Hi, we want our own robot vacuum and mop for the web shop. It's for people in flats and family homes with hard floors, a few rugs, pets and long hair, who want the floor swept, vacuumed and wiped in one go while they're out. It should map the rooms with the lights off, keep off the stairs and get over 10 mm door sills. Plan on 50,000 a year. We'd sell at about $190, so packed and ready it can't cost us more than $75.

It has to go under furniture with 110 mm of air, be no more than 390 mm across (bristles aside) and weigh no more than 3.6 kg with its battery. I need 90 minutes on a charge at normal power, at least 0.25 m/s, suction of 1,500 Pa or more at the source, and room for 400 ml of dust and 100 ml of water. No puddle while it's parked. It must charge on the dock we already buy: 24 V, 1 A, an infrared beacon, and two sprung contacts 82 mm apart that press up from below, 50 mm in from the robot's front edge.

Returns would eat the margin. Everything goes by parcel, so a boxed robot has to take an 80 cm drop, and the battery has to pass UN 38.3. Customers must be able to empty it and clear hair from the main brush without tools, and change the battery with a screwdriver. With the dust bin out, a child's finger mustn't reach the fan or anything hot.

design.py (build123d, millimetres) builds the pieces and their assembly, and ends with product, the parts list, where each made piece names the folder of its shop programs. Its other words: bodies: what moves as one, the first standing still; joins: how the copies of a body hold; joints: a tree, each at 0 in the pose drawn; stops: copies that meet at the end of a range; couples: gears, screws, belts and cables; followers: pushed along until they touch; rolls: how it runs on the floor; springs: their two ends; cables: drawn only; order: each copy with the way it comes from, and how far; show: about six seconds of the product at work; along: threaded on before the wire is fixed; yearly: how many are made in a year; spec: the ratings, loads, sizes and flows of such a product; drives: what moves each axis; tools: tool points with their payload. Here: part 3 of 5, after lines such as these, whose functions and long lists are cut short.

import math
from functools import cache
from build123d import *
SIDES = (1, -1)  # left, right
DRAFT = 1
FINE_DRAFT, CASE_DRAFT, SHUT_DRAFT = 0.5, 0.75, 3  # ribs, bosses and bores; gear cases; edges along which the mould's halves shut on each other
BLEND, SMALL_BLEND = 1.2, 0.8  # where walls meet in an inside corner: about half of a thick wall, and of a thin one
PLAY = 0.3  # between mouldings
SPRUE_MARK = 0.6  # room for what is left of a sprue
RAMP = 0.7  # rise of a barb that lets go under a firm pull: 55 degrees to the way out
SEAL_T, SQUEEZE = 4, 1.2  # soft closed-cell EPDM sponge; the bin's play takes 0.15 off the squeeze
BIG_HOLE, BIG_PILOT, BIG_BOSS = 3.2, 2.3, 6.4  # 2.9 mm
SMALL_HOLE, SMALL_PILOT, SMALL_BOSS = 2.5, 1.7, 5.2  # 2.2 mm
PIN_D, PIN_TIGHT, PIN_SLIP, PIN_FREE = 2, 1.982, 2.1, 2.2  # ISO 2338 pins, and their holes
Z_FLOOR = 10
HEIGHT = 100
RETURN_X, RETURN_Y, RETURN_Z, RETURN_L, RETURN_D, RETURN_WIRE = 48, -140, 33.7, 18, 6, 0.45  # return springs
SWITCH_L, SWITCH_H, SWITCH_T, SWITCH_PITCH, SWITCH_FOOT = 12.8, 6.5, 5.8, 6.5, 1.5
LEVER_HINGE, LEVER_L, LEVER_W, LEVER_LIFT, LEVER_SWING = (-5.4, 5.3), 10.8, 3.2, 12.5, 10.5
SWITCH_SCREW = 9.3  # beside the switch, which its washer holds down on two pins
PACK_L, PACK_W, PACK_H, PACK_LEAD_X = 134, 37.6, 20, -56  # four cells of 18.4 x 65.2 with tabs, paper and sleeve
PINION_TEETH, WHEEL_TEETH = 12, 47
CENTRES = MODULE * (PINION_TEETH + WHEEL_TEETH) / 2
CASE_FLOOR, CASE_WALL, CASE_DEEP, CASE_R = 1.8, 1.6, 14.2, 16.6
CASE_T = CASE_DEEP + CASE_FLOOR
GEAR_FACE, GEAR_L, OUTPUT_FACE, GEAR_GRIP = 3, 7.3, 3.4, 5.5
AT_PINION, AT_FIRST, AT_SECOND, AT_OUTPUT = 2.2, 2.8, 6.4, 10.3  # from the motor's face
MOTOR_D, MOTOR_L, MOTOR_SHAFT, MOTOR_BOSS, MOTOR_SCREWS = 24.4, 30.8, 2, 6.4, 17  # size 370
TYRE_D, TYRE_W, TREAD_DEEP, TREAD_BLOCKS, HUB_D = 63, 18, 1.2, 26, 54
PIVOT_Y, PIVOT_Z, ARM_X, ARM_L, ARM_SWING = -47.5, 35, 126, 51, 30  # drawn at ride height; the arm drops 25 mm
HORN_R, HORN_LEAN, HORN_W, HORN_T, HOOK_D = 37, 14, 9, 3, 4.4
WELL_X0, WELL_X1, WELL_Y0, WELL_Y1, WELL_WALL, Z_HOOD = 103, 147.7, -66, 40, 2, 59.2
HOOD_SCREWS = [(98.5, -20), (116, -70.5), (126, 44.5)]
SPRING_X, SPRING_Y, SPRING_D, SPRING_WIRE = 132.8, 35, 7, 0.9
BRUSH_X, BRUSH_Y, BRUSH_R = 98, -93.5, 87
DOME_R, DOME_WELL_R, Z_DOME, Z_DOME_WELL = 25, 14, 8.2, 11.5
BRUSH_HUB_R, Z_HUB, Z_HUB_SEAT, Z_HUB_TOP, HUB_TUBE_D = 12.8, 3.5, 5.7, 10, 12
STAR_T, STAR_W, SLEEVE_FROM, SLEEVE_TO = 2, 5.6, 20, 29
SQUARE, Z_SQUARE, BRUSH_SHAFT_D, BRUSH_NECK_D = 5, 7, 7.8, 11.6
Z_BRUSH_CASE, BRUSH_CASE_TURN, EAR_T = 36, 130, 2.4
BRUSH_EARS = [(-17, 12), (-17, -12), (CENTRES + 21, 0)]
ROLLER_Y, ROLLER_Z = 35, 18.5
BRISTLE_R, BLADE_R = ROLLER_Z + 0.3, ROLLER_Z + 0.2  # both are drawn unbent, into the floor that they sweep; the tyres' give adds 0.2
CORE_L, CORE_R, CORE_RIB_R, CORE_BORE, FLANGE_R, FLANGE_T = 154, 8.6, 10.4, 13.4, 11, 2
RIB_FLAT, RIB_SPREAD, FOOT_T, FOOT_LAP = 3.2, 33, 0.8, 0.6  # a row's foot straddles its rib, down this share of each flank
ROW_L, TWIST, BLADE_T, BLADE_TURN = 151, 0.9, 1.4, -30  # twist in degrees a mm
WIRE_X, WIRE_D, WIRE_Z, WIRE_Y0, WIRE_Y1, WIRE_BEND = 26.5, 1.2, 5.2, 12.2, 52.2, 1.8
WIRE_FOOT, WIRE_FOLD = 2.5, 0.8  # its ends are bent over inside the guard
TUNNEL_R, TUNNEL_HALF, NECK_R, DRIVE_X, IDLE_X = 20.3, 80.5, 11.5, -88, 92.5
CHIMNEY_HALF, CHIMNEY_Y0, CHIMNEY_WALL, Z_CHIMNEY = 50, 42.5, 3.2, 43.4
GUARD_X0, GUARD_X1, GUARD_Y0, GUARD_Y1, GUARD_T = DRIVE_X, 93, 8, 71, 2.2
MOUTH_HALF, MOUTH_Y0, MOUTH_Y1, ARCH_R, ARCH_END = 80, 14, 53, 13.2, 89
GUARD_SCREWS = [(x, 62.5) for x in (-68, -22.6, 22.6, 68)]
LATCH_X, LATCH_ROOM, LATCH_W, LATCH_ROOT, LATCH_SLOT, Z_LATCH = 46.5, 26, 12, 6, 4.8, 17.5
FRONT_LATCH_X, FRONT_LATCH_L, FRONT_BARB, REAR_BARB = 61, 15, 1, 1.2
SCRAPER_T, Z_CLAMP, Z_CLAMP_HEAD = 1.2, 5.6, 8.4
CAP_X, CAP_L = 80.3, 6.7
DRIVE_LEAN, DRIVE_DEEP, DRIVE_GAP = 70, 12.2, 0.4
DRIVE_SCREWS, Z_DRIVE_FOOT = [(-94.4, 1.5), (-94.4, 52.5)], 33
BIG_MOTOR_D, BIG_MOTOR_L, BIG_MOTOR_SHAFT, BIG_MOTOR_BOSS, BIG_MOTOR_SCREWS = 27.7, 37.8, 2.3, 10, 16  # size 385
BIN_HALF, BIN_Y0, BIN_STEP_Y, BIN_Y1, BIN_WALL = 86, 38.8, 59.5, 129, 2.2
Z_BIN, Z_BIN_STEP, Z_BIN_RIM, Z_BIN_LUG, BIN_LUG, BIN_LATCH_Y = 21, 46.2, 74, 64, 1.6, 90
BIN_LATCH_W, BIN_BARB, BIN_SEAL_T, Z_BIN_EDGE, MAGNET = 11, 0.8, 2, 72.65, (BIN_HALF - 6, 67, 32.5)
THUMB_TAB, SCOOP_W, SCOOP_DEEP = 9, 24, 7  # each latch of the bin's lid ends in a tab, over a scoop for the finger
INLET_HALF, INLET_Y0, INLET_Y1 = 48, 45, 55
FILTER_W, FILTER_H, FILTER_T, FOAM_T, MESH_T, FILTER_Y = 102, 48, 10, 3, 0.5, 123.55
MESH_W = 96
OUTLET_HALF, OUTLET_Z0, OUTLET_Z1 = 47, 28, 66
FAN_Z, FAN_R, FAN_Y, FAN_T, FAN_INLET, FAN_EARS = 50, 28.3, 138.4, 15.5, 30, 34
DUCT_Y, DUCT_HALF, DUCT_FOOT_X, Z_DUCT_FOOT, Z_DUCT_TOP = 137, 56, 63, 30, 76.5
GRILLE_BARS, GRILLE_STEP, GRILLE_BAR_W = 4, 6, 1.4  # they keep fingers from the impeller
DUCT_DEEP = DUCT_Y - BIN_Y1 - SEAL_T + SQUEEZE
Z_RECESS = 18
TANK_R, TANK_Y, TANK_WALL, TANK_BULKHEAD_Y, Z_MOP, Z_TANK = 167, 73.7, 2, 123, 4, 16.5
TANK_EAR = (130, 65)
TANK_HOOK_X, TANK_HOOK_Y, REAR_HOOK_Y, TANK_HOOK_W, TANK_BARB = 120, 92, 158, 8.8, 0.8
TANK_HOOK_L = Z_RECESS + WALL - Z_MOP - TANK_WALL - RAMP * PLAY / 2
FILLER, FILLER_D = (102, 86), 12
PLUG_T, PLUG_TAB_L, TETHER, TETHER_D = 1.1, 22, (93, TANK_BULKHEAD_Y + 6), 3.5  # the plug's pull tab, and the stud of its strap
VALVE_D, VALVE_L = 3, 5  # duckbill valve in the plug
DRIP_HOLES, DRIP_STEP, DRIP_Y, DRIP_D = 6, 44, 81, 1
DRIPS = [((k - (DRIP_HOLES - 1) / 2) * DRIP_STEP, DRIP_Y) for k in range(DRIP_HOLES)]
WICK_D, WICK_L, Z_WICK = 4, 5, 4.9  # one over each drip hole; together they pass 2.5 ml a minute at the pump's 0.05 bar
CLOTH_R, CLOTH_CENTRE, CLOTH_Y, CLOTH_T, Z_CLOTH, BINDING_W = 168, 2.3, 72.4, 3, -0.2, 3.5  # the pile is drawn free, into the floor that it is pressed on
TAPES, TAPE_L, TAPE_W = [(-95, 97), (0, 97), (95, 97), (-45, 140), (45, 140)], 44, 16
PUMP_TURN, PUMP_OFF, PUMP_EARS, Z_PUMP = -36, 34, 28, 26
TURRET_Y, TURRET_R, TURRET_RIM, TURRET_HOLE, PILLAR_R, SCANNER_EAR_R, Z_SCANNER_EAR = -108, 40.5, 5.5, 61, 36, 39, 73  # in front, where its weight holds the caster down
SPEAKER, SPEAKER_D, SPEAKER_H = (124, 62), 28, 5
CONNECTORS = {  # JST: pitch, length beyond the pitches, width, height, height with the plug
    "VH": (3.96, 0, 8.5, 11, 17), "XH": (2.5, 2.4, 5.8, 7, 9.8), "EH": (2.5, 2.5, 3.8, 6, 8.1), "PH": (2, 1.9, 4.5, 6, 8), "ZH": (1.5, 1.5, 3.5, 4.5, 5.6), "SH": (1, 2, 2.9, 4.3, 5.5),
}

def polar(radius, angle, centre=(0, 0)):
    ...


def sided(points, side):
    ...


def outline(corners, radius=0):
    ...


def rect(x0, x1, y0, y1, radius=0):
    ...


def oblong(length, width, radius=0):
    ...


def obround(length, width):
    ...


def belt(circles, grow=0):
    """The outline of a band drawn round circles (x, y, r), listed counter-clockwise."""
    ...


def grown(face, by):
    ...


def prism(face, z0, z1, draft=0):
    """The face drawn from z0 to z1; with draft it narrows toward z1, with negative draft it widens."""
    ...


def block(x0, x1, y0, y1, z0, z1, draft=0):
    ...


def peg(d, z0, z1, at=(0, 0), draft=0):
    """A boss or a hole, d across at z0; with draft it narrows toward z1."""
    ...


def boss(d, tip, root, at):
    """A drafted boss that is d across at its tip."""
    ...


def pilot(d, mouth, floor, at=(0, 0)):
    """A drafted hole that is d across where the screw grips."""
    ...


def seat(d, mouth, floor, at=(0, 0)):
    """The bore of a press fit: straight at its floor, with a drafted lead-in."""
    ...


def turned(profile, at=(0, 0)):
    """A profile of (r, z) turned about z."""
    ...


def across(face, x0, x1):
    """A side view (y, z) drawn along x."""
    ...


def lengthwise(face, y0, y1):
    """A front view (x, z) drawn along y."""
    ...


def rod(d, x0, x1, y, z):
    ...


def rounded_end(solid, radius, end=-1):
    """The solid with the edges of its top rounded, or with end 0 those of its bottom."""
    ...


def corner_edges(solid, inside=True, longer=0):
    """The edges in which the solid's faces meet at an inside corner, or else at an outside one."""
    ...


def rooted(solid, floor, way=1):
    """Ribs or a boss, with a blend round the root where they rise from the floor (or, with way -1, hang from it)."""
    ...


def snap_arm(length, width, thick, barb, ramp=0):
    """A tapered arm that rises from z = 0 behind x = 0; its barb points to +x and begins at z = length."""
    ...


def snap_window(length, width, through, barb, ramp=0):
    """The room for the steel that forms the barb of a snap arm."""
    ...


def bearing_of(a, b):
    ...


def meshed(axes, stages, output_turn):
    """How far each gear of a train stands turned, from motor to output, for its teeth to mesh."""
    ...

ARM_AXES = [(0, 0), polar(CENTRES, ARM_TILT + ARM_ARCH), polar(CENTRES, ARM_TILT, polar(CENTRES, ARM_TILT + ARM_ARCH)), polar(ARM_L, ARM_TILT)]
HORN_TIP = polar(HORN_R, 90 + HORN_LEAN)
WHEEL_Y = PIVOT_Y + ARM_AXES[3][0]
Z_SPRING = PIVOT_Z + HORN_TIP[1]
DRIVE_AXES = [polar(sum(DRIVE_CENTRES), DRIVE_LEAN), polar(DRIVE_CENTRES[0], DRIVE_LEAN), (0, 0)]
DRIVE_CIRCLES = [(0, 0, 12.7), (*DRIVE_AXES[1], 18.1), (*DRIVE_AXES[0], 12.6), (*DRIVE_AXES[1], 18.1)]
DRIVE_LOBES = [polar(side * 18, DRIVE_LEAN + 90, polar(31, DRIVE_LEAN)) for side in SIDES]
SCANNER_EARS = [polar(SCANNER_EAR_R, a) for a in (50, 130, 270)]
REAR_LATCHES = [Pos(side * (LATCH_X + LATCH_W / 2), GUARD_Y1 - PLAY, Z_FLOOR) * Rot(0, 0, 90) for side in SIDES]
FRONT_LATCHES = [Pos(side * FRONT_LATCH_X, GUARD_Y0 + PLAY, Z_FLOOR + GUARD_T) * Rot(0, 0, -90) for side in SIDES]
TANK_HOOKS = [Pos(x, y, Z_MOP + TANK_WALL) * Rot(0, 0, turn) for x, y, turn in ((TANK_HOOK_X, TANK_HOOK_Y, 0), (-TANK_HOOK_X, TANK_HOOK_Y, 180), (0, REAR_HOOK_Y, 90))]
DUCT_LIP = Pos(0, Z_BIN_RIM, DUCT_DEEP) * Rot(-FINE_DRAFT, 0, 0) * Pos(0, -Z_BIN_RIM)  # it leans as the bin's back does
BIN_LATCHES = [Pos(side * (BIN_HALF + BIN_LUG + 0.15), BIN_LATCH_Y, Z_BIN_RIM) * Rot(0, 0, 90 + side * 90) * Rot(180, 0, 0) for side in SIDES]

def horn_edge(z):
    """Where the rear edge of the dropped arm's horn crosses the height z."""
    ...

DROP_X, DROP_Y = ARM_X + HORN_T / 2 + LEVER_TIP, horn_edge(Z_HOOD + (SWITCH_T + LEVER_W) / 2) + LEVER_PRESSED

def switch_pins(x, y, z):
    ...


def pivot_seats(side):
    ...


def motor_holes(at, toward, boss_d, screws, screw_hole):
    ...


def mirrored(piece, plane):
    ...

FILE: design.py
def hood(inset):
    """The wheel cover's outer body, or the room so far inside it."""
    low = PIVOT_Z - bool(inset)
    plan = rect(WELL_X0 + inset, WELL_X1 - inset, WELL_Y0 + inset, WELL_Y1 - inset, WELL_WALL + 1.6 - inset)
    radius = WELL_WALL + 1 - inset
    with BuildPart() as body:
        add(rounded_end(prism(plan, low, Z_HOOD - inset, FINE_DRAFT), radius))
        bulge = (rod(TYRE_D + 6.6 - 2 * inset, WELL_X0, ARM_X + 5, WHEEL_Y, TYRE_D / 2) & block(WELL_X0 + 0.6 + inset, ARM_X + 2.3 - inset, WELL_Y0, WELL_Y1, Z_HOOD - 9, 70, DRAFT)).solid()
        add(bulge.fillet(radius, bulge.edges().filter_by(GeomType.LINE, reverse=True)))
    return body.part


def make_left_wheel_cover():
    """. It closes the arm's bearings and carries its two stops, its spring and its drop switch."""
    stop_y, stop_z = PIVOT_Y + ARM_AXES[2][0], PIVOT_Z + ARM_AXES[2][1] + CASE_R + 0.05
    post, keeper = (SPRING_X, SPRING_Y), (DROP_X + SWITCH_SCREW, DROP_Y)
    with BuildPart() as cover:
        add(hood(0))
        fillet(corner_edges(cover.part).sort_by(Axis.X)[-1], BLEND)
        for x, y in HOOD_SCREWS:
            root = min(max(x, WELL_X0 + 3), WELL_X1), min(max(y, WELL_Y0 + 3), WELL_Y1 - 3)
            add(prism(belt([(x, y, 3.8), (*root, 4.2)]), PIVOT_Z, PIVOT_Z + EAR_T))
        add(block(WELL_X1 - 1, WELL_X1 + 1.8, PIVOT_Y - 5.5, PIVOT_Y + 5.5, PIVOT_Z, PIVOT_Z + 6, DRAFT))
        add(hood(WELL_WALL), mode=Mode.SUBTRACT)
        add([block(ARM_X + 0.2, ARM_X + CASE_T, stop_y, stop_y + 2.4, stop_z, Z_HOOD - 1), boss(HOOK_D, Z_SPRING + 2, Z_HOOD - 1, post), *switch_pins(DROP_X, DROP_Y, Z_HOOD), boss(SMALL_BOSS, Z_HOOD + SWITCH_T, Z_HOOD - 1, keeper)])
        add(block(post[0] - 0.8, post[0] + 0.8, post[1] - 9, post[1] - 1.5, Z_HOOD - 1, Z_SPRING - 4.5, FINE_DRAFT))
        slot = [(ARM_X - 0.5, -62.5), (SPRING_X + 2.6, -62.5), (SPRING_X + 2.6, -52.5), (ARM_X + HORN_T + 0.5, -52.5), (ARM_X + HORN_T + 0.5, horn_edge(Z_HOOD)), (ARM_X - 0.5, horn_edge(Z_HOOD))]
        holes = [prism(outline(slot), Z_HOOD - WELL_WALL - 0.5, Z_HOOD + 0.5), pilot(SMALL_PILOT, Z_SPRING + 2, Z_HOOD, post), pilot(SMALL_PILOT, Z_HOOD + SWITCH_T, Z_HOOD - 0.7, keeper)]
        add([*holes, *pivot_seats(1), *[peg(BIG_HOLE, PIVOT_Z, PIVOT_Z + EAR_T, at) for at in HOOD_SCREWS]], mode=Mode.SUBTRACT)
    return cover.part


def make_right_wheel_cover():
    return mirrored(make_left_wheel_cover(), Plane.YZ)


def coil(d, wire, length):
    """The room that a coil spring takes."""
    with BuildPart() as spring:
        with BuildSketch():
            Circle(d / 2)
            Circle(d / 2 - wire, mode=Mode.SUBTRACT)
        extrude(amount=length)
    return spring.part


SPRING_FROM = PIVOT_Y + HORN_TIP[0] - HOOK_D / 2  # its hooks pass round the posts and bear on their far sides
SPRING_L = SPRING_Y + HOOK_D / 2 - SPRING_FROM


def make_wheel_spring():
    return coil(SPRING_D, SPRING_WIRE, SPRING_L)


def make_bumper_spring():
    return coil(RETURN_D, RETURN_WIRE, RETURN_L)


# ---------------------------------------------------------------- side brushes

def brush_case_outline(grow=0):
    return belt([(0, 0, CASE_R + 0.2), (CENTRES, 0, CASE_R + 0.2)], grow)


def brush_case_flange():
    with BuildSketch() as flange:
        add(brush_case_outline())
        for x, y in BRUSH_EARS:
            add(belt([(x, y, 3.8), (x * 0.6 + (x > 0) * 7, y * 0.6, 6)]))
        with Locations(*BRUSH_EARS):
            Circle(BIG_HOLE / 2, mode=Mode.SUBTRACT)
    return flange.face()


def make_brush_gear_case():
    """. Its neck centres it in the chassis and carries the brush's shaft."""
    neck_end = Z_BRUSH_CASE - Z_DOME_WELL
    with BuildPart() as case:
        add([prism(brush_case_flange(), CASE_FLOOR, CASE_FLOOR + EAR_T), prism(brush_case_outline(-0.05), CASE_FLOOR, CASE_T, CASE_DRAFT)])
        add(rounded_end(prism(brush_case_outline(-CASE_WALL), CASE_FLOOR, CASE_DEEP, CASE_DRAFT), SMALL_BLEND), mode=Mode.SUBTRACT)
        add([rooted(boss(BRUSH_NECK_D, neck_end, CASE_T, (0, 0)), CASE_T), peg(5, AT_SECOND + GEAR_L + 0.2, CASE_DEEP, (CENTRES, 0)), boss(5.4, CASE_T + 5.4, CASE_T, (CENTRES, 0))])
        add([peg(BRUSH_SHAFT_D + 0.2, CASE_DEEP, neck_end, draft=FINE_DRAFT), seat(PIN_TIGHT, AT_SECOND + GEAR_L, AT_SECOND + 14, (CENTRES, 0))], mode=Mode.SUBTRACT)
    return case.part


def make_brush_gear_cover():
    """. It carries the motor and the first gear's pin; its lip locates it in the case."""
    with BuildPart() as cover:
        add(prism(brush_case_flange(), 0, CASE_FLOOR))
        with BuildSketch(Plane.XY.offset(CASE_FLOOR)):
            add(brush_case_outline(-CASE_WALL - 0.1))
            add(brush_case_outline(-CASE_WALL - 1.2), mode=Mode.SUBTRACT)
        extrude(amount=0.7)
        add(peg(5.4, -2.2, AT_FIRST - 0.2))
        add([peg(PIN_TIGHT, -1, AT_FIRST), *motor_holes((CENTRES, 0), 0, MOTOR_BOSS, MOTOR_SCREWS, 2.3)], mode=Mode.SUBTRACT)
    return cover.part


def brush_cap(inset):
    with BuildPart() as cap:
        with BuildSketch(Plane.XZ):
            with BuildLine():
                low, top = Z_HUB + inset * (Z_HUB_SEAT - Z_HUB) / 1.6, Z_HUB_TOP + bool(inset)
                flat = (7.5 + inset * 0.7, low)
                knee = (BRUSH_HUB_R - 0.1 - inset, Z_HUB_TOP - 1.5)
                Polyline(knee, (BRUSH_HUB_R - inset, top), (0, top), (0, low), flat)
                RadiusArc(flat, knee, -7 + inset)
            make_face()
        revolve(axis=Axis.Z)
    return cap.part


def make_brush_hub():
    with BuildPart() as hub:
        add(brush_cap(0))
        add(brush_cap(1.6), mode=Mode.SUBTRACT)
        add(peg(HUB_TUBE_D, Z_HUB_SEAT - 1, Z_HUB_TOP, draft=FINE_DRAFT))
        with PolarLocations(0, 3):  # notches for the arms
            add(block(8.5, 20, -STAR_W / 2 - 0.3, STAR_W / 2 + 0.3, 0, 12), mode=Mode.SUBTRACT)
        add([prism(oblong(6.4, 6.4, 0.4), 0, Z_HUB_SEAT), prism(oblong(SQUARE + 0.2, SQUARE + 0.2, 0.4), Z_HUB_TOP, Z_SQUARE, FINE_DRAFT), peg(SMALL_HOLE, 0, 12)], mode=Mode.SUBTRACT)
    return hub.part


TUFT_W, TUFT_Z0, TUFT_Z1, TUFT_FROM, TUFT_FAN, TUFT_STRANDS = 3.8, Z_HUB_SEAT - 0.6, Z_HUB_SEAT + 1, 23, 14, 7


def make_brush_arms():
    """Three soft arms on one ring, moulded over the roots of the tufts."""
    with BuildPart() as star:
        with BuildSketch(Plane.XY.offset(Z_HUB_SEAT)):
            Circle(8.4)
            with PolarLocations(SLEEVE_TO / 2, 3):
                Rectangle(SLEEVE_TO, STAR_W)
            Circle(HUB_TUBE_D / 2 - 0.08, mode=Mode.SUBTRACT)
        extrude(amount=STAR_T)
        with PolarLocations(0, 3):
            sleeve = outline([(SLEEVE_FROM - 4, Z_HUB_SEAT), (SLEEVE_FROM, TUFT_Z0 - 1), (SLEEVE_TO, TUFT_Z0 - 1), (SLEEVE_TO, Z_HUB_SEAT)])
            add(Solid.extrude(Plane.XZ.offset(-STAR_W / 2) * sleeve, (0, -STAR_W, 0)))
            add(block(TUFT_FROM, SLEEVE_TO + 1, -TUFT_W / 2, TUFT_W / 2, TUFT_Z0, TUFT_Z1), mode=Mode.SUBTRACT)
    return star.part


def make_tuft():
    """A bundle of nylon bristles that fans out and sinks to the floor."""
    fork = SLEEVE_TO + 6
    with BuildPart() as tuft:
        with BuildSketch():
            add(rect(TUFT_FROM, fork, -TUFT_W / 2, TUFT_W / 2))
            for k in range(TUFT_STRANDS):
                spread = k / (TUFT_STRANDS - 1) - 0.5
                root, tip, end = spread * (TUFT_W - 1.6), spread * (TUFT_FAN - 1.2), BRUSH_R - 0.4 - 0.8 * (k % 2)
                Polygon((fork - 1, root - 0.7), (end, tip - 0.6), (end, tip + 0.6), (fork - 1, root + 0.7), align=None)
        extrude(amount=TUFT_Z1 + 1)
        with BuildSketch(Plane.XZ):
            Polygon((0, TUFT_Z0), (fork, TUFT_Z0), (BRUSH_R, 0), (BRUSH_R, 0.9), (fork, TUFT_Z1), (0, TUFT_Z1), align=None)
        extrude(amount=TUFT_FAN, both=True, mode=Mode.INTERSECT)
    return tuft.part


def ring(outside, bore, length):
    with BuildPart() as part:
        with BuildSketch():
            Circle(outside / 2)
            Circle(bore / 2, mode=Mode.SUBTRACT)
        extrude(amount=length)
    return part.part


def make_felt_washer():
    return ring(14, BRUSH_SHAFT_D, Z_DOME_WELL - Z_HUB_TOP)


# ---------------------------------------------------------------- main roller

def twisted(face, length):
    """A section wound along z as the roller's rows are; at z = 0 it lies as drawn."""
    start = Pos(0, 0, -length / 2) * Rot(0, 0, TWIST * length / 2) * face
    return Solid.extrude_linear_with_rotation(start, (0, 0, -length / 2), (0, 0, length), -TWIST * length)


RIB_CREST, RIB_ROOT = Vector(CORE_RIB_R, RIB_FLAT / 2), Vector(polar(CORE_R, RIB_SPREAD))


def row_section(half):
    """The section of a blade or bristle row, from one side of it, on a foot that straddles a rib of the core."""
    toe = RIB_CREST + (RIB_ROOT - RIB_CREST) * FOOT_LAP
    over_toe = polar(FOOT_T, bearing_of(tuple(RIB_CREST), tuple(RIB_ROOT)) - 90, (toe.X, toe.Y))
    side = [*half, (CORE_RIB_R + FOOT_T, RIB_FLAT / 2 + 0.35), over_toe, (toe.X, toe.Y), (RIB_CREST.X, RIB_CREST.Y)]
    return outline(side + [(x, -y) for x, y in side[::-1]])

def make_roller_core():
    """A tube with four helical ribs, which carry the blades and the bristle rows."""
    with BuildSketch() as section:
        with BuildLine():
            for turn in range(0, 360, 90):
                corners = [polar(CORE_R, turn - RIB_SPREAD), *[polar(side * RIB_FLAT / 2, turn - 90, polar(CORE_RIB_R, turn)) for side in SIDES], polar(CORE_R, turn + RIB_SPREAD)]
                Polyline(*corners)
                CenterArc((0, 0), CORE_R, turn + RIB_SPREAD, 90 - 2 * RIB_SPREAD)
        make_face()
    with BuildPart() as core:
        add(twisted(section.face(), CORE_L))
        add([rounded_end(peg(CORE_BORE, side * CORE_L / 2, side * 1.2, draft=FINE_DRAFT), BLEND, min(side, 0)) for side in SIDES], mode=Mode.SUBTRACT)
    return core.part


def wire_notches():
    keep = ROLLER_Z - WIRE_Z - WIRE_D / 2 - 0.6
    return [turned([(keep, z - 3), (30, z - 3), (30, z + 3), (keep, z + 3)]) for z in (WIRE_X, -WIRE_X)]


def make_roller_blade():
    with BuildPart() as blade:
        add(twisted(row_section([(BLADE_R, BLADE_T / 2), (CORE_RIB_R + FOOT_T + 1.3, BLADE_T / 2)]), ROW_L))
        add(wire_notches(), mode=Mode.SUBTRACT)
    return blade.part


def make_bristle_row():
    with BuildPart() as row:
        add(twisted(row_section([(BRISTLE_R - 0.15, 1.9), (CORE_RIB_R + FOOT_T + 0.4, 1.2)]), ROW_L))
        gaps = [z for k in range(-18, 19) if abs(abs(z := k * 4) - WIRE_X) > 4.5]
        add([*wire_notches(), *[turned([(12.5, z - 0.3), (30, z - 0.3), (30, z + 0.3), (12.5, z + 0.3)]) for z in gaps]], mode=Mode.SUBTRACT)
    return row.part


def roller_end():
    """A flange, with a spigot that is glued into the core and a groove that clears the mark of the core's sprue."""
    groove = [(CORE_R - 1.5, 0), (CORE_R - 1.3, SPRUE_MARK), (CORE_R + 1.3, SPRUE_MARK), (CORE_R + 1.5, 0)]
    return turned([(0, FLANGE_T), (0, 0), (4.7, 0), (4.8, -8), (CORE_BORE / 2 - 0.12, -8), (CORE_BORE / 2 - 0.05, 0), *groove, (FLANGE_R, 0), (FLANGE_R, FLANGE_T)])


def make_roller_drive_end():
    socket = DRIVE_GAP - DRIVE_X - CORE_L / 2
    with BuildPart() as end:
        add([roller_end(), peg(9, FLANGE_T, socket - 0.4, draft=DRAFT), prism(oblong(SQUARE, SQUARE, 0.6), socket - 0.4, socket + 4.2, FINE_DRAFT)])
        fillet(corner_edges(end.part).filter_by_position(Axis.Z, FLANGE_T - 0.1, FLANGE_T + 0.1), BLEND)
        add([rounded_end(peg(5, 0, socket - 2.6, draft=DRAFT), BLEND), peg(2, socket, socket + 5)], mode=Mode.SUBTRACT)
    return end.part


def make_roller_idle_end():
    with BuildPart() as end:
        add([roller_end(), boss(6.4, -8, 0, (0, 0)), peg(5.2, FLANGE_T, CAP_X + 0.3 - CORE_L / 2)])
        add(peg(2.972, -5, 10), mode=Mode.SUBTRACT)  # a 3 mm pin is pressed in
    return end.part


def make_roller_cap():
    """The seat of a 683 bearing; the key keeps it from turning."""
    radius = NECK_R - 0.2
    with BuildPart() as cap:
        add([peg(2 * radius, 0, CAP_L, draft=FINE_DRAFT), block(-2, 2, radius - 1, radius + 1.9, 0, CAP_L, FINE_DRAFT)])
        add(turned([(5.2, 0), (radius - 2, 0), (radius - 2.1, CAP_L - 1.8), (5.3, CAP_L - 1.8)]), mode=Mode.SUBTRACT)
        add(turned([(0, 0), (3.9, 0), (3.46, 0.5), (3.46, 3.7), (2.7, 3.7), (2.7, CAP_L - 1.6), (0, CAP_L - 1.6)]), mode=Mode.SUBTRACT)
    return cap.part


def make_roller_gear_case():
    motor, middle, _ = DRIVE_AXES
    foot = Z_DRIVE_FOOT - ROLLER_Z
    with BuildPart() as case:
        add(prism(belt(DRIVE_CIRCLES), 0, DRIVE_DEEP, CASE_DRAFT))
        add(prism(belt([(*at, 3.2) for at in DRIVE_LOBES]), 0, CASE_FLOOR))
        ends = [ROLLER_Y - y for _, y in DRIVE_SCREWS]
        add(block(ends[1] - 4, ends[0] + 4, foot - 0.05, foot + EAR_T + 0.05, 0, 10.5, FINE_DRAFT))  # feet
        add(rounded_end(prism(belt(DRIVE_CIRCLES, -CASE_WALL), DRIVE_DEEP, CASE_FLOOR, CASE_DRAFT), SMALL_BLEND, 0), mode=Mode.SUBTRACT)
        add([peg(18.4, 1, 4.9, draft=2 * DRAFT), peg(5.2, 1, 5, middle, 2 * DRAFT)])
        holes = [seat(14.94, 5, 0.9), peg(13, 1, -1, draft=2 * DRAFT), seat(PIN_TIGHT, 5, 1, middle), *motor_holes(motor, DRIVE_LEAN, BIG_MOTOR_BOSS, BIG_MOTOR_SCREWS, 2.8)]  # seat of a 6700 bearing
        holes += [peg(SMALL_HOLE, -1, CASE_FLOOR, at) for at in DRIVE_LOBES]
        for x in ends:
            along = DRIVE_X - DRIVE_GAP - DRIVE_SCREWS[0][0]
            holes += [Solid.extrude(Plane.XZ.offset(1 - foot) * belt([(x, along, BIG_HOLE / 2), (x, along + 8, BIG_HOLE / 2 + 0.2)]), (0, EAR_T + 2, 0))]
        add(holes, mode=Mode.SUBTRACT)
    return case.part


def make_roller_gear_cover():
    with BuildPart() as cover:
        with BuildSketch(Plane.XY.offset(DRIVE_DEEP)):
            add([belt(DRIVE_CIRCLES, -0.1), belt([(*at, 3.2) for at in DRIVE_LOBES])])
        extrude(amount=CASE_FLOOR)
        add([boss(SMALL_BOSS - 0.4, CASE_FLOOR, DRIVE_DEEP, at) for at in DRIVE_LOBES])
        add(turned([(4.5, DRIVE_DEEP), (9.5, DRIVE_DEEP), (9.2, DRIVE_DEEP + 0.5), (4.8, DRIVE_DEEP + 0.5)], DRIVE_AXES[1]), mode=Mode.SUBTRACT)  # clears the mark of the gear's sprue
        add([peg(PIN_SLIP, 0, DRIVE_DEEP + 0.85, DRIVE_AXES[1]), *[pilot(SMALL_PILOT, CASE_FLOOR, DRIVE_DEEP - 1, at) for at in DRIVE_LOBES]], mode=Mode.SUBTRACT)
    return cover.part


def guard_troughs():
    ends = block(GUARD_X0, CAP_X + CAP_L + 0.6, 0, 80, ROLLER_Z + NECK_R + 1, 0, DRAFT)
    return [rod(2 * NECK_R, GUARD_X0 + PLAY, -MOUTH_HALF, ROLLER_Y, ROLLER_Z), rod(2 * NECK_R, MOUTH_HALF, IDLE_X, ROLLER_Y, ROLLER_Z) & ends]


def make_guard_frame():
    top, low = Z_FLOOR + GUARD_T, ROLLER_Z - ARCH_R
    hump = belt([(ROLLER_Y, ROLLER_Z, ARCH_R), (MOUTH_Y1 + SCRAPER_T - 1.2, low + 1, 1), (MOUTH_Y1 + SCRAPER_T - 1, ROLLER_Z, 1)])
    with BuildPart() as guard:
        with BuildSketch(Plane.XY.offset(Z_FLOOR)):
            add(rect(GUARD_X0 + PLAY, GUARD_X1 - PLAY, GUARD_Y0 + PLAY, GUARD_Y1 - PLAY, 2.7))
            add(rect(-MOUTH_HALF, MOUTH_HALF, MOUTH_Y0, MOUTH_Y1), mode=Mode.SUBTRACT)
        extrude(amount=GUARD_T)
        add(rod(2 * BRISTLE_R + 0.8, -MOUTH_HALF, MOUTH_HALF, ROLLER_Y, ROLLER_Z), mode=Mode.SUBTRACT)  # the mouth's rear edge is bevelled for the bristles
        for x0, x1 in ((GUARD_X0 + PLAY, -MOUTH_HALF), (MOUTH_HALF, ARCH_END)):  # arches under the roller's ends
            add(across(hump, x0, x1) & block(x0, x1, 0, 80, Z_FLOOR, 0, DRAFT))
            add(block(x0 + 1.8, x1 - 1.8, ROLLER_Y + 10.5, MOUTH_Y1 - 1, top, low + 2, DRAFT), mode=Mode.SUBTRACT)
        add(guard_troughs(), mode=Mode.SUBTRACT)
        add([boss(SMALL_BOSS, 15, top, at) for at in GUARD_SCREWS])
        add([lug for side in SIDES for lug in (peg(3.4, Z_FLOOR, Z_FLOOR - 2.4, (side * WIRE_X, WIRE_Y0)), prism(belt([(side * WIRE_X, y, 1.9) for y in (WIRE_Y1, WIRE_Y1 + 3)]), Z_FLOOR, top))])
        rear = GUARD_Y1 - PLAY
        for side in SIDES:  # the rear latches are blades that lie along the edge; a finger pushes their tabs forward
            add(block(side * (LATCH_X - LATCH_ROOM / 2), side * (LATCH_X + LATCH_ROOM / 2), rear - LATCH_SLOT, GUARD_Y1, 0, top), mode=Mode.SUBTRACT)
            add(block(side * (LATCH_X - LATCH_ROOM / 2 - LATCH_ROOT), side * (LATCH_X + 0.8), rear - 1.8, rear - 0.2, Z_FLOOR, Z_LATCH + 2, FINE_DRAFT))
        with Locations(*REAR_LATCHES):
            add([snap_arm(Z_LATCH - Z_FLOOR, LATCH_W, 1.6, REAR_BARB), block(-1.6, -0.2, 0.3 - LATCH_W / 2, LATCH_W / 2 - 0.3, 0, -2.6, DRAFT)])
        with Locations(*FRONT_LATCHES):
            add(snap_arm(FRONT_LATCH_L, LATCH_W, 1.4, FRONT_BARB, RAMP))
        holes = [pilot(SMALL_PILOT, Z_FLOOR, 16, at) for at in GUARD_SCREWS] + [peg(WIRE_D + 0.06, 0, 20, (side * WIRE_X, y)) for side in SIDES for y in (WIRE_Y0, WIRE_Y1)]
        holes += [peg(5, Z_FLOOR, Z_FLOOR + SPRUE_MARK, (0, GUARD_SCREWS[0][1]))]  # clears the mark of the clamp strip's sprue
        add(holes, mode=Mode.SUBTRACT)
    return guard.part


WIRE_TOP = Z_FLOOR + GUARD_T + WIRE_D / 2 + 0.1
WIRE_STRAIGHT = WIRE_TOP + WIRE_FOOT - WIRE_FOLD * (2 - math.pi / 2)


def make_guard_wire(folded=True):
    """A staple; its legs pass through the guard and are then bent over."""
    legs = [[(0, y + way * WIRE_FOOT, WIRE_TOP), (0, y, WIRE_TOP)] if folded else [(0, y, WIRE_STRAIGHT)] for y, way in ((WIRE_Y0, -1), (WIRE_Y1, 1))]
    with BuildPart() as wire:
        with BuildLine() as path:
            FilletPolyline(*legs[0], (0, WIRE_Y0, WIRE_Z), (0, WIRE_Y1, WIRE_Z), *legs[1][::-1], radius=[WIRE_FOLD, WIRE_BEND, WIRE_BEND, WIRE_FOLD] if folded else WIRE_BEND)
        with BuildSketch(Plane(legs[0][0], z_dir=(0, 1, 0) if folded else (0, 0, 1))):
            Circle(WIRE_D / 2)
        sweep(path=path.line)
    return wire.part


SCRAPER_L = 2 * MOUTH_HALF - 0.6
SCRAPER_SECTION = [(0, 0), (0, -5.6), (-2.3, -9.5), (-1.5, -9.9), (SCRAPER_T, -5.8), (SCRAPER_T, -SCRAPER_T), (6, -SCRAPER_T), (6, 0)]


def make_scraper():
    with BuildPart() as scraper:
        with BuildSketch(Plane.YZ):
            Polygon(*SCRAPER_SECTION, align=None)
        extrude(amount=SCRAPER_L / 2, both=True)
    return scraper.part


def make_clamp_strip():
    front, rear = MOUTH_Y1 + SCRAPER_T, GUARD_Y1 - PLAY
    with BuildPart() as strip:
        with BuildSketch(Plane.YZ) as section:
            Polygon((front, Z_FLOOR), (front + 0.1, Z_CLAMP), (front + 5, Z_CLAMP), (rear, Z_FLOOR - 1.4), (rear, Z_FLOOR), align=None)
            fillet(section.vertices().group_by(Axis.Y)[0].sort_by(Axis.X)[-1], 12)
        extrude(amount=100, both=True)
        add(prism(rect(GUARD_X0 + PLAY, ARCH_END, 0, rear + 0.01, 2.7), Z_FLOOR, 0, DRAFT), mode=Mode.INTERSECT)
        holes = [block(-MOUTH_HALF, MOUTH_HALF, 0, MOUTH_Y1 + 6.3, Z_FLOOR - SCRAPER_T + 0.2, 20)]  # it squeezes the scraper's flange
        holes += [block(side * (LATCH_X - LATCH_ROOM / 2), side * (LATCH_X + LATCH_ROOM / 2), rear - LATCH_SLOT - 0.4, 80, 0, 20) for side in SIDES]  # finger room at the latches
        holes += [hole for at in GUARD_SCREWS for hole in (peg(4.8, 0, Z_CLAMP_HEAD, at), peg(SMALL_HOLE, 0, 20, at))]
        add(holes, mode=Mode.SUBTRACT)
    return strip.part


# ---------------------------------------------------------------- bin and air path

def bin_outline(inset):
    return rect(inset - BIN_HALF, BIN_HALF - inset, BIN_Y0 + inset, BIN_Y1 - inset, 8 - inset)


def bin_body(inset):
    """The bin's outer body, or the room so far inside it. Its front steps up over the roller's tunnel."""
    with BuildPart() as body:
        add(prism(bin_outline(inset), Z_BIN_RIM, Z_BIN + inset, FINE_DRAFT))
        add(block(-100, 100, 0, BIN_STEP_Y + inset, Z_BIN - 1, Z_BIN_STEP + inset, FINE_DRAFT), mode=Mode.SUBTRACT)
        half = SCOOP_W / 2 + inset
        scoops = [rect(side * (BIN_HALF - SCOOP_DEEP - inset), side * 100, BIN_LATCH_Y - half, BIN_LATCH_Y + half, 3 + inset) for side in SIDES]
        add([prism(scoop, Z_BIN - 1, Z_BIN_LUG - 2 + inset, FINE_DRAFT) for scoop in scoops], mode=Mode.SUBTRACT)
    return body.part


def bin_outlet(grow=0):
    return rect(-OUTLET_HALF - grow, OUTLET_HALF + grow, OUTLET_Z0 - grow, OUTLET_Z1 + grow, 3 + grow)


Z_FILTER = Z_BIN + BIN_WALL
FILTER_FRONT = FILTER_Y - FILTER_T - FOAM_T - MESH_T


def make_dust_bin():
    """600 ml, with the room of its filters."""
    top = Z_FILTER + FILTER_H
    with BuildPart() as dust_bin:
        add(bin_body(0))
        fillet(corner_edges(dust_bin.part), BLEND)
        add([block(side * (BIN_HALF - 1), side * (BIN_HALF + BIN_LUG), BIN_LATCH_Y - 7, BIN_LATCH_Y + 7, Z_BIN_RIM, Z_BIN_LUG, FINE_DRAFT) for side in SIDES])
        room = bin_body(BIN_WALL)
        add(room.fillet(BLEND, [edge for edge in corner_edges(room, inside=False) if edge.center().Z < Z_BIN_EDGE]), mode=Mode.SUBTRACT)
        lip, ledge, narrow, wide = FILTER_FRONT - 0.1, FILTER_Y - FILTER_T - 0.05, MESH_W / 2 + 0.1, FILTER_W / 2 + 0.1
        guide = [(narrow - 4, lip - BIN_WALL), (narrow + BIN_WALL, lip - BIN_WALL), (narrow + BIN_WALL, ledge - BIN_WALL), (wide + BIN_WALL, ledge - BIN_WALL), (wide + BIN_WALL, BIN_Y1 - 0.8),
                 (wide, BIN_Y1 - 0.8), (wide, ledge), (narrow, ledge), (narrow, lip), (narrow - 4, lip)]  # its ledge holds the filter's frame to the gasket, and the suction draws it home
        add([prism(outline(sided(guide, side)), Z_FILTER - 0.5, top, FINE_DRAFT) for side in SIDES])
        fillet([edge for edge in corner_edges(dust_bin.part) if abs(abs(edge.center().X) - wide - BIN_WALL) < 0.5], BLEND)
        x, y, z = MAGNET  # it stands on edge, parallel to the reed switch outside
        add(block(x - 4.7, x + 4.7, y - 3.1, y + 3.1, Z_FILTER - 0.5, z + 2.5, FINE_DRAFT))
        add([block(x - 3.1, x + 3.1, y - 1.58, y + 1.58, z + 3, z - math.sqrt(5), FINE_DRAFT), block(x - 2, x + 2, y - 1.56, y + 1.56, z, Z_FILTER, FINE_DRAFT)], mode=Mode.SUBTRACT)
        lead_ins = [across(outline([(BIN_Y1 - 3, Z_BIN - 1), (BIN_Y1 + 1, Z_BIN - 1), (BIN_Y1 + 1, Z_BIN + 4)]), -100, 100)]
        lead_ins += [lengthwise(outline(sided([(BIN_HALF - 2.5, Z_BIN - 1), (BIN_HALF + 1, Z_BIN - 1), (BIN_HALF + 1, Z_BIN + 6)], side)), 0, 200) for side in SIDES]
        add([prism(rect(-INLET_HALF, INLET_HALF, INLET_Y0, INLET_Y1, 2), Z_BIN_STEP - 1, Z_BIN_STEP + 3), *lead_ins, block(-100, 100, 0, 200, Z_BIN_EDGE, HEIGHT)], mode=Mode.SUBTRACT)
        add(Solid.extrude(Plane.XZ.offset(-FILTER_Y) * bin_outlet(), (0, 10, 0)), mode=Mode.SUBTRACT)
    return dust_bin.part


def make_bin_lid():
    top = Z_BIN_RIM + BIN_WALL
    with BuildPart() as lid:
        with BuildSketch(Plane.XY.offset(Z_BIN_RIM)):
            add([bin_outline(0), rect(-BIN_HALF - 3.6, BIN_HALF + 3.6, BIN_LATCH_Y - 9, BIN_LATCH_Y + 9, 1)])
        extrude(amount=BIN_WALL)
        with BuildSketch(Plane.XY.offset(Z_BIN_RIM)):  # plug rim, and the ribs that keep the filters down
            add(bin_outline(BIN_WALL + 0.15))
            add(bin_outline(BIN_WALL + 1.5), mode=Mode.SUBTRACT)
            add([rect(-FILTER_W / 2, FILTER_W / 2, y, y + 2) for y in (FILTER_FRONT - 0.4, FILTER_Y - 6)])
        extrude(amount=Z_FILTER + FILTER_H + PLAY - Z_BIN_RIM)
        for grow, mode in ((BIN_WALL, Mode.ADD), (0, Mode.SUBTRACT)):  # finger wells
            wells = [rounded_end(prism(rect(side * (8 - grow), side * (26 + grow), 74 - grow, 96 + grow, 5 + grow), top, top - 10 - grow, DRAFT), BLEND + grow, 0) for side in SIDES]
            add(rooted(wells, Z_BIN_RIM, -1) if grow else wells, mode=mode)
        with Locations(*BIN_LATCHES):
            reach = Z_BIN_RIM - Z_BIN_LUG
            add([snap_arm(reach, BIN_LATCH_W, 1.6, BIN_BARB), block(-1.5, -0.2, 0.8 - BIN_LATCH_W / 2, BIN_LATCH_W / 2 - 0.8, reach + 2.6, reach + THUMB_TAB, FINE_DRAFT)])  # 8 N at the tab free it
            add(snap_window(reach, BIN_LATCH_W, BIN_WALL, BIN_BARB), mode=Mode.SUBTRACT)
    return lid.part


def die_cut(face, thickness, hole=None):
    with BuildPart() as sheet:
        with BuildSketch():
            add(face)
            if hole:
                add(hole, mode=Mode.SUBTRACT)
        extrude(amount=thickness)
    return sheet.part


def make_bin_flap():
    """Glued along its front edge. The air bends it open; it is drawn shut, as it lies when the fan stands."""
    return die_cut(rect(-INLET_HALF - 3, INLET_HALF + 3, BIN_Y0 + BIN_WALL + BLEND + PLAY, INLET_Y1 + 3, 1), 0.5)


def make_filter_mesh():
    return die_cut(oblong(MESH_W, FILTER_H, 1), MESH_T)


def make_filter_foam():
    """Open-cell polyurethane; the mesh is laminated to it, and the foam is squeezed between the guides."""
    return die_cut(oblong(MESH_W + 1, FILTER_H, 1), FOAM_T)


def make_chimney_seal():
    mouth = lambda grow: rect(-CHIMNEY_HALF - grow, CHIMNEY_HALF + grow, CHIMNEY_Y0 - grow, ROLLER_Y + TUNNEL_R + grow, 2 + grow)
    return die_cut(mouth(3.1), SEAL_T, mouth(-0.2))


def make_outlet_seal():
    """One lies on the fan duct, one on the filter's frame."""
    return die_cut(bin_outlet(4), SEAL_T, bin_outlet())


def make_bin_lid_seal():
    return die_cut(bin_outline(-0.05), BIN_SEAL_T, bin_outline(BIN_WALL + 0.15))


def make_fan_seal():
    return ring(FAN_INLET + 16, FAN_INLET, 2)


def make_fan_duct():
    """Drawn upright: x across, y up, z toward the bin. The fan hangs on its back."""
    foot = Z_DUCT_FOOT
    ears = [(side * FAN_EARS, FAN_Z) for side in SIDES]
    with BuildPart() as duct:
        add(prism(rect(-DUCT_HALF, DUCT_HALF, Z_BIN + 0.5, Z_DUCT_TOP, 3), 0, 2))
        add(prism(bin_outlet(3.6), 2, DUCT_DEEP + 1, DRAFT))
        add([prism(bin_outlet(0.4), DUCT_DEEP + 1, 2, DRAFT), DUCT_LIP * prism(bin_outlet(5), 0, 2)], mode=Mode.SUBTRACT)
        add([block(side * (DUCT_HALF - 5), side * (DUCT_FOOT_X + 4), foot - 0.03, foot + EAR_T + 0.03, 0, 7.4, FINE_DRAFT) for side in SIDES])
        add([boss(BIG_BOSS, DUCT_Y - FAN_Y - 6, 0, at) for at in ears])
        holes = [peg(FAN_INLET, -1, 3, (0, FAN_Z)), *[pilot(BIG_PILOT, DUCT_Y - FAN_Y - 6, 0.8, at) for at in ears]]
        holes += [Solid.extrude(Plane.XZ.offset(1 - foot) * belt([(side * DUCT_FOOT_X, 4, BIG_HOLE / 2), (side * DUCT_FOOT_X, 12, BIG_HOLE / 2 + 0.2)]), (0, EAR_T + 2, 0)) for side in SIDES]
        add(holes, mode=Mode.SUBTRACT)
        with BuildSketch():
            with Locations((0, FAN_Z)):
                with GridLocations(GRILLE_STEP, 0, GRILLE_BARS, 1):
                    Rectangle(GRILLE_BAR_W, FAN_INLET + 2)
        extrude(amount=2)
    return duct.part


# ---------------------------------------------------------------- tank and cloth

def tank_outline(inset=0):
    corner = (math.sqrt(TANK_R ** 2 - (TANK_Y + 2) ** 2), TANK_Y + 2)
    half = [corner, (corner[0], 68), (141, 68), (136, TANK_EAR[1]), TANK_EAR, (TANK_EAR[0], TANK_Y)]
    with BuildSketch() as plan:
        with BuildLine():
            Polyline(*half, *sided(half, -1))
            ThreePointArc((-corner[0], corner[1]), (0, TANK_R), corner)
        make_face()
        fillet(plan.vertices(), 2.4)
    return grown(plan.face(), -inset)


def make_tank():
    """100 ml lie ahead of the bulkhead; the rest is dry."""
    low, roof = Z_MOP + TANK_WALL, Z_TANK - TANK_WALL
    with BuildPart() as tank:
        add(prism(tank_outline(), low, Z_TANK, DRAFT))
        add(prism(tank_outline(TANK_WALL), low, roof, DRAFT), mode=Mode.SUBTRACT)
        ribs = [block(-150, 150, TANK_BULKHEAD_Y, TANK_BULKHEAD_Y + TANK_WALL, roof + 0.5, low, FINE_DRAFT)]
        ribs += [block(x - 0.7, x + 0.7, TANK_BULKHEAD_Y + 0.8, TANK_R, roof + 0.5, low, FINE_DRAFT) for x in (-50, 0, 50)]
        add([rib & prism(tank_outline(TANK_WALL / 2), 0, 20) for rib in ribs])
        add([peg(3.5, Z_TANK, Z_RECESS, at) for at in ((-131, 82), (131, 82), (0, FILLER[1]), (0, 150))])  # they bear on the chassis
        well = rect(-3.2, 2.2, -TANK_HOOK_W / 2 - 0.4, TANK_HOOK_W / 2 + 0.4, SMALL_BLEND)  # each hook rises through a dry well
        add([place * prism(grown(well, TANK_WALL), roof + 0.5 - low, 0, DRAFT) for place in TANK_HOOKS])
        dimple = rect(FILLER[0] - PLUG_TAB_L - 12, FILLER[0] - PLUG_TAB_L + 8, FILLER[1] - 6, FILLER[1] + 6, 4)  # for a finger under the plug's tab
        add(prism(grown(dimple, TANK_WALL), roof + 0.5, roof - 3, DRAFT))
        fillet(corner_edges(tank.part).filter_by_position(Axis.Z, roof - 0.1, roof + 0.1), SMALL_BLEND)
        add([rounded_end(prism(dimple, Z_TANK, Z_TANK - 3, DRAFT), SMALL_BLEND, 0), peg(TETHER_D, roof, Z_RECESS, TETHER)], mode=Mode.SUBTRACT)
        add([peg(FILLER_D, low, Z_RECESS, FILLER), *[place * prism(well, 0, 15, DRAFT) for place in TANK_HOOKS]], mode=Mode.SUBTRACT)
    return tank.part


def make_mop_plate():
    low = Z_MOP + TANK_WALL
    with BuildPart() as plate:
        add(prism(tank_outline(), Z_MOP, low))
        with Locations(*DRIPS):  # seats of the wicks, over the drip holes
            add(peg(WICK_D + 2.6, low, low + 0.8))
            add([peg(WICK_D - 0.1, Z_WICK, low + 1), peg(DRIP_D, Z_MOP, low)], mode=Mode.SUBTRACT)
        with BuildSketch(Plane.XY.offset(low)):  # tongue that locates the tank for welding
            add(rect(-120, 120, TANK_Y + TANK_WALL + 0.15, TANK_Y + TANK_WALL + 1.3))
            add(rect(-107, 107, TANK_BULKHEAD_Y - 1.3, TANK_BULKHEAD_Y - 0.1))
            add([rect(side * 50.8, side * 52, TANK_BULKHEAD_Y + 4, TANK_BULKHEAD_Y + 30) for side in SIDES])
        extrude(amount=1.2)
        with Locations(*TANK_HOOKS):
            add(snap_arm(TANK_HOOK_L, TANK_HOOK_W, 1.7, TANK_BARB, RAMP))
            add(snap_window(TANK_HOOK_L, TANK_HOOK_W, TANK_WALL, TANK_BARB, RAMP), mode=Mode.SUBTRACT)
    return plate.part


def make_tank_plug():
    """It shuts the filler and holds the air valve; the nipple on its membrane seals on the chassis round the pump's air hole with about 3 N."""
    top, neck, grip = Z_RECESS + 0.45 - Z_TANK, FILLER_D / 2 + 0.25, VALVE_D / 2 - 0.05
    stud, stem = (TETHER[0] - FILLER[0], TETHER[1] - FILLER[1]), TETHER_D / 2 + 0.05
    with BuildPart() as plug:
        with BuildSketch(Plane.XZ):
            Polygon((0.7, top), (0.7, 0), (grip, 0), (grip, -2.5), (2.4, -2.5), (2.5, 0), (neck - 2, 0), (neck - 1.9, -4), (neck - 0.6, -4), (neck, -3), (neck, 0), (neck + 2.5, 0),
                    (neck + 2.5, PLUG_T), (3, PLUG_T), (2.4, top), align=None)
        revolve(axis=Axis.Z)
        with BuildSketch():  # pull tab and strap
            add([belt([(-neck - 1, 0, 3.5), (5 - PLUG_TAB_L, 0, 5)]), belt([(*polar(neck + 1, bearing_of((0, 0), stud)), 1.5), (*stud, 1.5)])])
            with Locations(stud):
                Circle(TETHER_D)
        extrude(amount=PLUG_T)
        add(turned([(0, 0), (stem, 0), (stem, -TANK_WALL), (stem + 0.5, -TANK_WALL - 0.3), (1, -5), (0, -5)], stud))
    return plug.part


def cloth_outline(inset=0):
    with BuildSketch() as plan:
        with Locations((0, CLOTH_CENTRE)):
            Circle(CLOTH_R - inset)
        add(rect(-200, 200, CLOTH_Y + inset, 200), mode=Mode.INTERSECT)
        fillet([v for v in plan.vertices() if abs(v.Y - CLOTH_Y - inset) < 0.01], max(8 - inset, 2))
    return plan.face()


def make_mop_cloth():
    return die_cut(cloth_outline(0.5), CLOTH_T)


def make_cloth_binding():
    with BuildPart() as binding:
        add(prism(cloth_outline(), -0.05, CLOTH_T + 0.5))
        add([prism(cloth_outline(0.5), 0.2, CLOTH_T), prism(cloth_outline(BINDING_W), -1, CLOTH_T + 1)], mode=Mode.SUBTRACT)
    return binding.part


def make_cloth_seam():
    return die_cut(cloth_outline(14.5), 0.3, cloth_outline(15.5))


# ---------------------------------------------------------------- bought parts

def make_screw(d, length, head, high, point_l=0.0):
    """A pan head with a cross recess; screws for plastics have a point."""
    tip = [(0, -length), (d * 0.1, -length), (d / 2, point_l - length)] if point_l else [(0, -length), (d * 0.38, -length), (d / 2, d * 0.12 - length)]
    with BuildPart() as screw:
        with BuildSketch(Plane.XZ):
            with BuildLine():
                Polyline((head * 0.3, high), (0, high), *tip, (d / 2, 0), (head / 2, 0), (head / 2, high * 0.5))
                RadiusArc((head / 2, high * 0.5), (head * 0.3, high), -head * 0.25)
            make_face()
        revolve(axis=Axis.Z)
        with BuildSketch(Plane.XY.offset(high)):
            Rectangle(d, d * 0.22)
            Rectangle(d * 0.22, d)
        extrude(amount=-high * 0.55, mode=Mode.SUBTRACT)
    return screw.part


def make_pin(d, length):
    with BuildPart() as pin:
        add(peg(d, 0, length))
        chamfer(pin.edges().filter_by(GeomType.CIRCLE), d / 10)
    return pin.part


def make_magnet(thickness):
    with BuildPart() as magnet:
        add(peg(6, 0, thickness))
        chamfer(magnet.edges().filter_by(GeomType.CIRCLE), 0.15)
    return magnet.part


def make_motor(d, length, shaft, boss_d, boss_h, screws, thread, encoder=False):
    with BuildPart() as motor:
        add(peg(d, 0, 5 - length))
        fillet(motor.edges().sort_by(Axis.Z)[-1], 0.9)
        add([peg(d - 1, 5 - length, -length), peg(boss_d, 0, boss_h), peg(boss_d, -length, -length - 2)])
        add([block(side * d * 0.33 - 0.2, side * d * 0.33 + 0.2, -1.3, 1.3, -length, -length - 4) for side in SIDES])  # terminals
        if encoder:  # board with a Hall sensor and the lead's socket
            add([peg(d - 1, -length - 2, -length - 3.2), block(-5, 5, 7, 10.4, -length - 3.2, -length - 7.5), block(-2, 2, -9.5, -7.8, -length - 3.2, -length - 6.5)])
        add([peg(shaft + 0.04, -length - 5 if encoder else -4, 3), *[peg(thread, 0, -4, (0, side * screws / 2)) for side in SIDES]], mode=Mode.SUBTRACT)
    return motor.part


def make_motor_shaft(d, length, encoder=False):
    with BuildPart() as shaft:
        add(peg(d, -MOTOR_L - 6 if encoder else -3.9, length))
        chamfer(shaft.edges().sort_by(Axis.Z)[-1], 0.2)
        if encoder:  # magnet disc
            add(peg(13, -MOTOR_L - 3.6, -MOTOR_L - 6.2))
    return shaft.part


def make_switch_case():
    top = SWITCH_H - SWITCH_FOOT
    with BuildPart() as case:
        add(block(-SWITCH_L / 2, SWITCH_L / 2, -SWITCH_FOOT, top, 0, SWITCH_T))
        chamfer(case.edges().filter_by(Axis.Z), 0.4)
        add([block(x - 0.25, x + 0.25, -SWITCH_FOOT - 3.5, -SWITCH_FOOT, SWITCH_T / 2 - 0.6, SWITCH_T / 2 + 0.6) for x in (-5.08, 0, 5.08)])
        add([peg(2, 0, SWITCH_T, (side * SWITCH_PITCH / 2, 0)) for side in SIDES], mode=Mode.SUBTRACT)
        add(peg(1.3, (SWITCH_T - LEVER_W) / 2 - 0.1, (SWITCH_T + LEVER_W) / 2 + 0.1, LEVER_HINGE), mode=Mode.SUBTRACT)
    return case.part


def make_switch_lever():
    with BuildPart() as lever:
        with Locations(Location((*LEVER_HINGE, SWITCH_T / 2), (0, 0, LEVER_LIFT))):
            Cylinder(0.6, LEVER_W)
            with Locations((LEVER_L / 2, 0, 0)):
                Box(LEVER_L, 0.3, LEVER_W)
    return lever.part


def make_rocker_housing():
    with BuildPart() as housing:
        add([prism(oblong(15, 10.5, 1), 0, 1.5), block(-6.6, 6.6, -4.1, 4.1, 0, -10.5), *[block(x - 0.4, x + 0.4, -1.4, 1.4, -10.5, -16.5) for x in (0, 5)]])
        with BuildSketch(Plane.XZ):  # snap wedges
            Polygon((6.55, -1.2), (7.3, -2.4), (6.55, -6.8), align=None)
            mirror(about=Plane.YZ)
        extrude(amount=1.9, both=True)
        add(block(-5.6, 5.6, -3.4, 3.4, -4, 2), mode=Mode.SUBTRACT)
        with Locations(Location((0, 0, 0.75), (90, 0, 0))):
            Cylinder(0.65, 7.7, mode=Mode.SUBTRACT)
    return housing.part


def make_rocker():
    with BuildPart() as rocker:
        with BuildSketch(Plane.XZ):
            with Locations(Location((0, 0.75), 11)):
                Circle(5.45)
                Polygon((0, 1.05), (-5.45, 2.1), (-5.45, -2), (5.45, -2), (5.45, 2.1), align=None, mode=Mode.INTERSECT)
        extrude(amount=3.25, both=True)
        with Locations(Location((0, 0, 0.75), (90, 0, 0))):
            Cylinder(0.6, 7.6)
    return rocker.part


def make_jack():
    with BuildPart() as jack:
        add(turned([(2.85, 2), (2.85, -7), (1, -7), (1, 0), (0, 0), (0, -13), (3.25, -13), (3.25, -8), (4, -8), (4, 0), (5, 0), (5, 2)]))
    return jack.part


def make_jack_nut():
    with BuildPart() as nut:
        with BuildSketch():
            RegularPolygon(6.5, 6, major_radius=False)
            Circle(4, mode=Mode.SUBTRACT)
        extrude(amount=4)
    return nut.part


def make_speaker():
    with BuildPart() as speaker:
        add(turned([(0, -SPEAKER_H), (6.75, -SPEAKER_H), (6.75, -3.1), (11.4, -3.1), (11.7, -1.1), (SPEAKER_D / 2, -1.1), (SPEAKER_D / 2, 0), (12, 0), (12, -0.6), (5, -1.8), (0, -1)]))
        add(block(-2.6, 2.6, -10.7, -7, -3.1, -3.8))
    return speaker.part


def make_battery():
    """Two rows of two 18650 cells in a sleeve, under their protection board."""
    with BuildPart() as pack:
        with BuildSketch(Plane.YZ):
            add(rect(-PACK_W / 2, PACK_W / 2, 0, PACK_H, 8.5))
        extrude(amount=PACK_L / 2, both=True)
        fillet(pack.faces().filter_by(Axis.X).edges(), 1)
    return pack.part


def make_fan():
    """Inlet at z = 0, motor toward -z, outlet toward +x."""
    with BuildPart() as fan:
        add([peg(2 * FAN_R, 0, -FAN_T), block(0, 46, FAN_R - 17, FAN_R - 0.2, 0, -FAN_T), peg(28, -FAN_T, -FAN_T - 13)])
        add(prism(obround(2 * FAN_EARS + 8, 8), -6, -8.4))
        add([peg(2 * FAN_R - 2.4, -1.2, 1.2 - FAN_T), block(0, 47, FAN_R - 15.8, FAN_R - 1.4, -1.2, 1.2 - FAN_T), peg(FAN_INLET, 1, -2), peg(3.05, 0, -FAN_T - 10)], mode=Mode.SUBTRACT)
        add([peg(BIG_HOLE, 0, -10, (side * FAN_EARS, 0)) for side in SIDES], mode=Mode.SUBTRACT)
    return fan.part

def make_impeller():
    with BuildPart() as impeller:
        add([peg(50, 1.6 - FAN_T, 2.8 - FAN_T), peg(3, -FAN_T - 9.8, -8), peg(12, 2 - FAN_T, -8, draft=25)])
        with PolarLocations(17.5, 9):
            add(Rot(0, 0, 40) * block(-7, 7, -0.5, 0.5, 2 - FAN_T, -2))
    return impeller.part


SCANNER_LEAD = (-34, -20, 68)  # where the lead leaves it


def make_scanner_base():
    with BuildPart() as base:
        add([prism(belt([(0, 0, 33), (-36, -4, 11)]), 64, 77), peg(56, 77, 80), block(SCANNER_LEAD[0], -10, SCANNER_LEAD[1] - 5, SCANNER_LEAD[1] + 6, 64, 72)])
        add([prism(belt([(x, y, 3.4), (x * 0.7, y * 0.7, 5)]), Z_SCANNER_EAR - 2, Z_SCANNER_EAR) for x, y in SCANNER_EARS])
        add([peg(20.1, 70, 81), *[peg(SMALL_HOLE, 60, 80, at) for at in SCANNER_EARS]], mode=Mode.SUBTRACT)
    return base.part


def make_scanner_head():
    with BuildPart() as head:
        add([peg(58, 80.3, 96.5), peg(20, 70.1, 81)])
        fillet(head.edges().sort_by(Axis.Z)[-1], 2)
        with BuildSketch(Plane.XZ.offset(23)):  # laser and lens
            with Locations((-11, 90), (11, 90)):
                Circle(3.6)
        extrude(amount=10, mode=Mode.SUBTRACT)
    return head.part


def make_pump():
    with BuildPart() as pump:
        add([prism(Rot(0, 0, 90) * obround(PUMP_EARS + 6, 7), 0, 2), prism(rect(-15, 0, -9.5, 9.5, 2), 0.5, 20), rod(15.5, 0, 19, 0, 9), rod(3.4, -20, -15, 0, 16)])
        add([peg(SMALL_HOLE, -1, 3, (0, side * PUMP_EARS / 2)) for side in SIDES], mode=Mode.SUBTRACT)
    return pump.part


def make_reed_switch():
    with BuildPart() as reed:
        add([block(-3, 3, -5, 9, 0, 5), prism(rect(-3, 3, -12, 0, 2), 0, 2)])
        add(peg(SMALL_HOLE, -1, 3, (0, -9)), mode=Mode.SUBTRACT)
    return reed.part


def make_saddle():
    with BuildPart() as saddle:
        with BuildSketch(Plane.XZ):
            add([rect(-10, 10, -1, 0), rect(-6, 6, -5.4, 0)])
            add(rect(-5, 5, -4.4, 0), mode=Mode.SUBTRACT)
        extrude(amount=3, both=True)
    return saddle.part


def make_filter():
    """A pleated pack in its frame."""
    with BuildPart() as hepa:
        add(prism(oblong(FILTER_W, FILTER_H, 1), 0, FILTER_T))
        pleats = [(k * 3 - 48, 1.2 if k % 2 else FILTER_T - 2.2) for k in range(33)]
        gaps = [outline([*[(x, z + lift) for x, z in pleats], (48, end), (-48, end)]) for lift, end in ((0, -1), (1, FILTER_T + 1))]
        add([Solid.extrude(Plane.XZ.offset(3 - FILTER_H / 2) * gap, (0, 6 - FILTER_H, 0)) for gap in gaps], mode=Mode.SUBTRACT)
    return hepa.part


def connector_plan(series, poles, inset=0):
    pitch, ends, width = CONNECTORS[series][:3]
    return oblong(poles * pitch + ends - 2 * inset, width - 2 * inset)


def plug_nose(series, poles, grip=0):
    """What enters the socket, with the key that lets it in one way only."""
    pitch, _, width, height, _ = CONNECTORS[series]
    return prism(connector_plan(series, poles, 0.5 - grip), 1.5, height) + block(-pitch / 2, pitch / 2, 0, width / 2, 2.5, height)


def make_socket(series, poles):
    with BuildPart() as socket:
        add(prism(connector_plan(series, poles), 0, CONNECTORS[series][3]))
        add(plug_nose(series, poles), mode=Mode.SUBTRACT)
    return socket.part


def make_plug(series, poles):
    with BuildPart() as plug:
        add([plug_nose(series, poles, 0.015), prism(connector_plan(series, poles), *CONNECTORS[series][3:])])
    return plug.part


def make_duckbill():
    """It lets the pump's air in at z = 0, and no water out."""
    bill = lambda inset: across(outline([(inset - 2, 1), (inset - 2, -2), (min(inset - 0.4, -0.01), inset - VALVE_L), (max(0.4 - inset, 0.01), inset - VALVE_L), (2 - inset, -2), (2 - inset, 1)]), -2, 2)
    with BuildPart() as valve:
        add(peg(VALVE_D, 0, -VALVE_L) & bill(0))
        add(peg(VALVE_D - 1.2, 0, -VALVE_L) & bill(0.6), mode=Mode.SUBTRACT)
    return valve.part


def make_tape():
    return die_cut(oblong(TAPE_L, TAPE_W, 2), (Z_MOP - Z_CLOTH - CLOTH_T) / 2)


# ---------------------------------------------------------------- where the copies stand

OVER = Rot(180, 0, 0)


def train(frame, axes, output_turn):
    """The places of pinion, first, second and output gear."""
    turns = meshed(axes, [(PINION_TEETH, WHEEL_TEETH)] * 3, output_turn)
    return [frame * Pos(*at, z) * Rot(0, 0, turn) for at, z, turn in zip(axes, (AT_PINION, AT_FIRST, AT_SECOND, AT_OUTPUT), turns)]
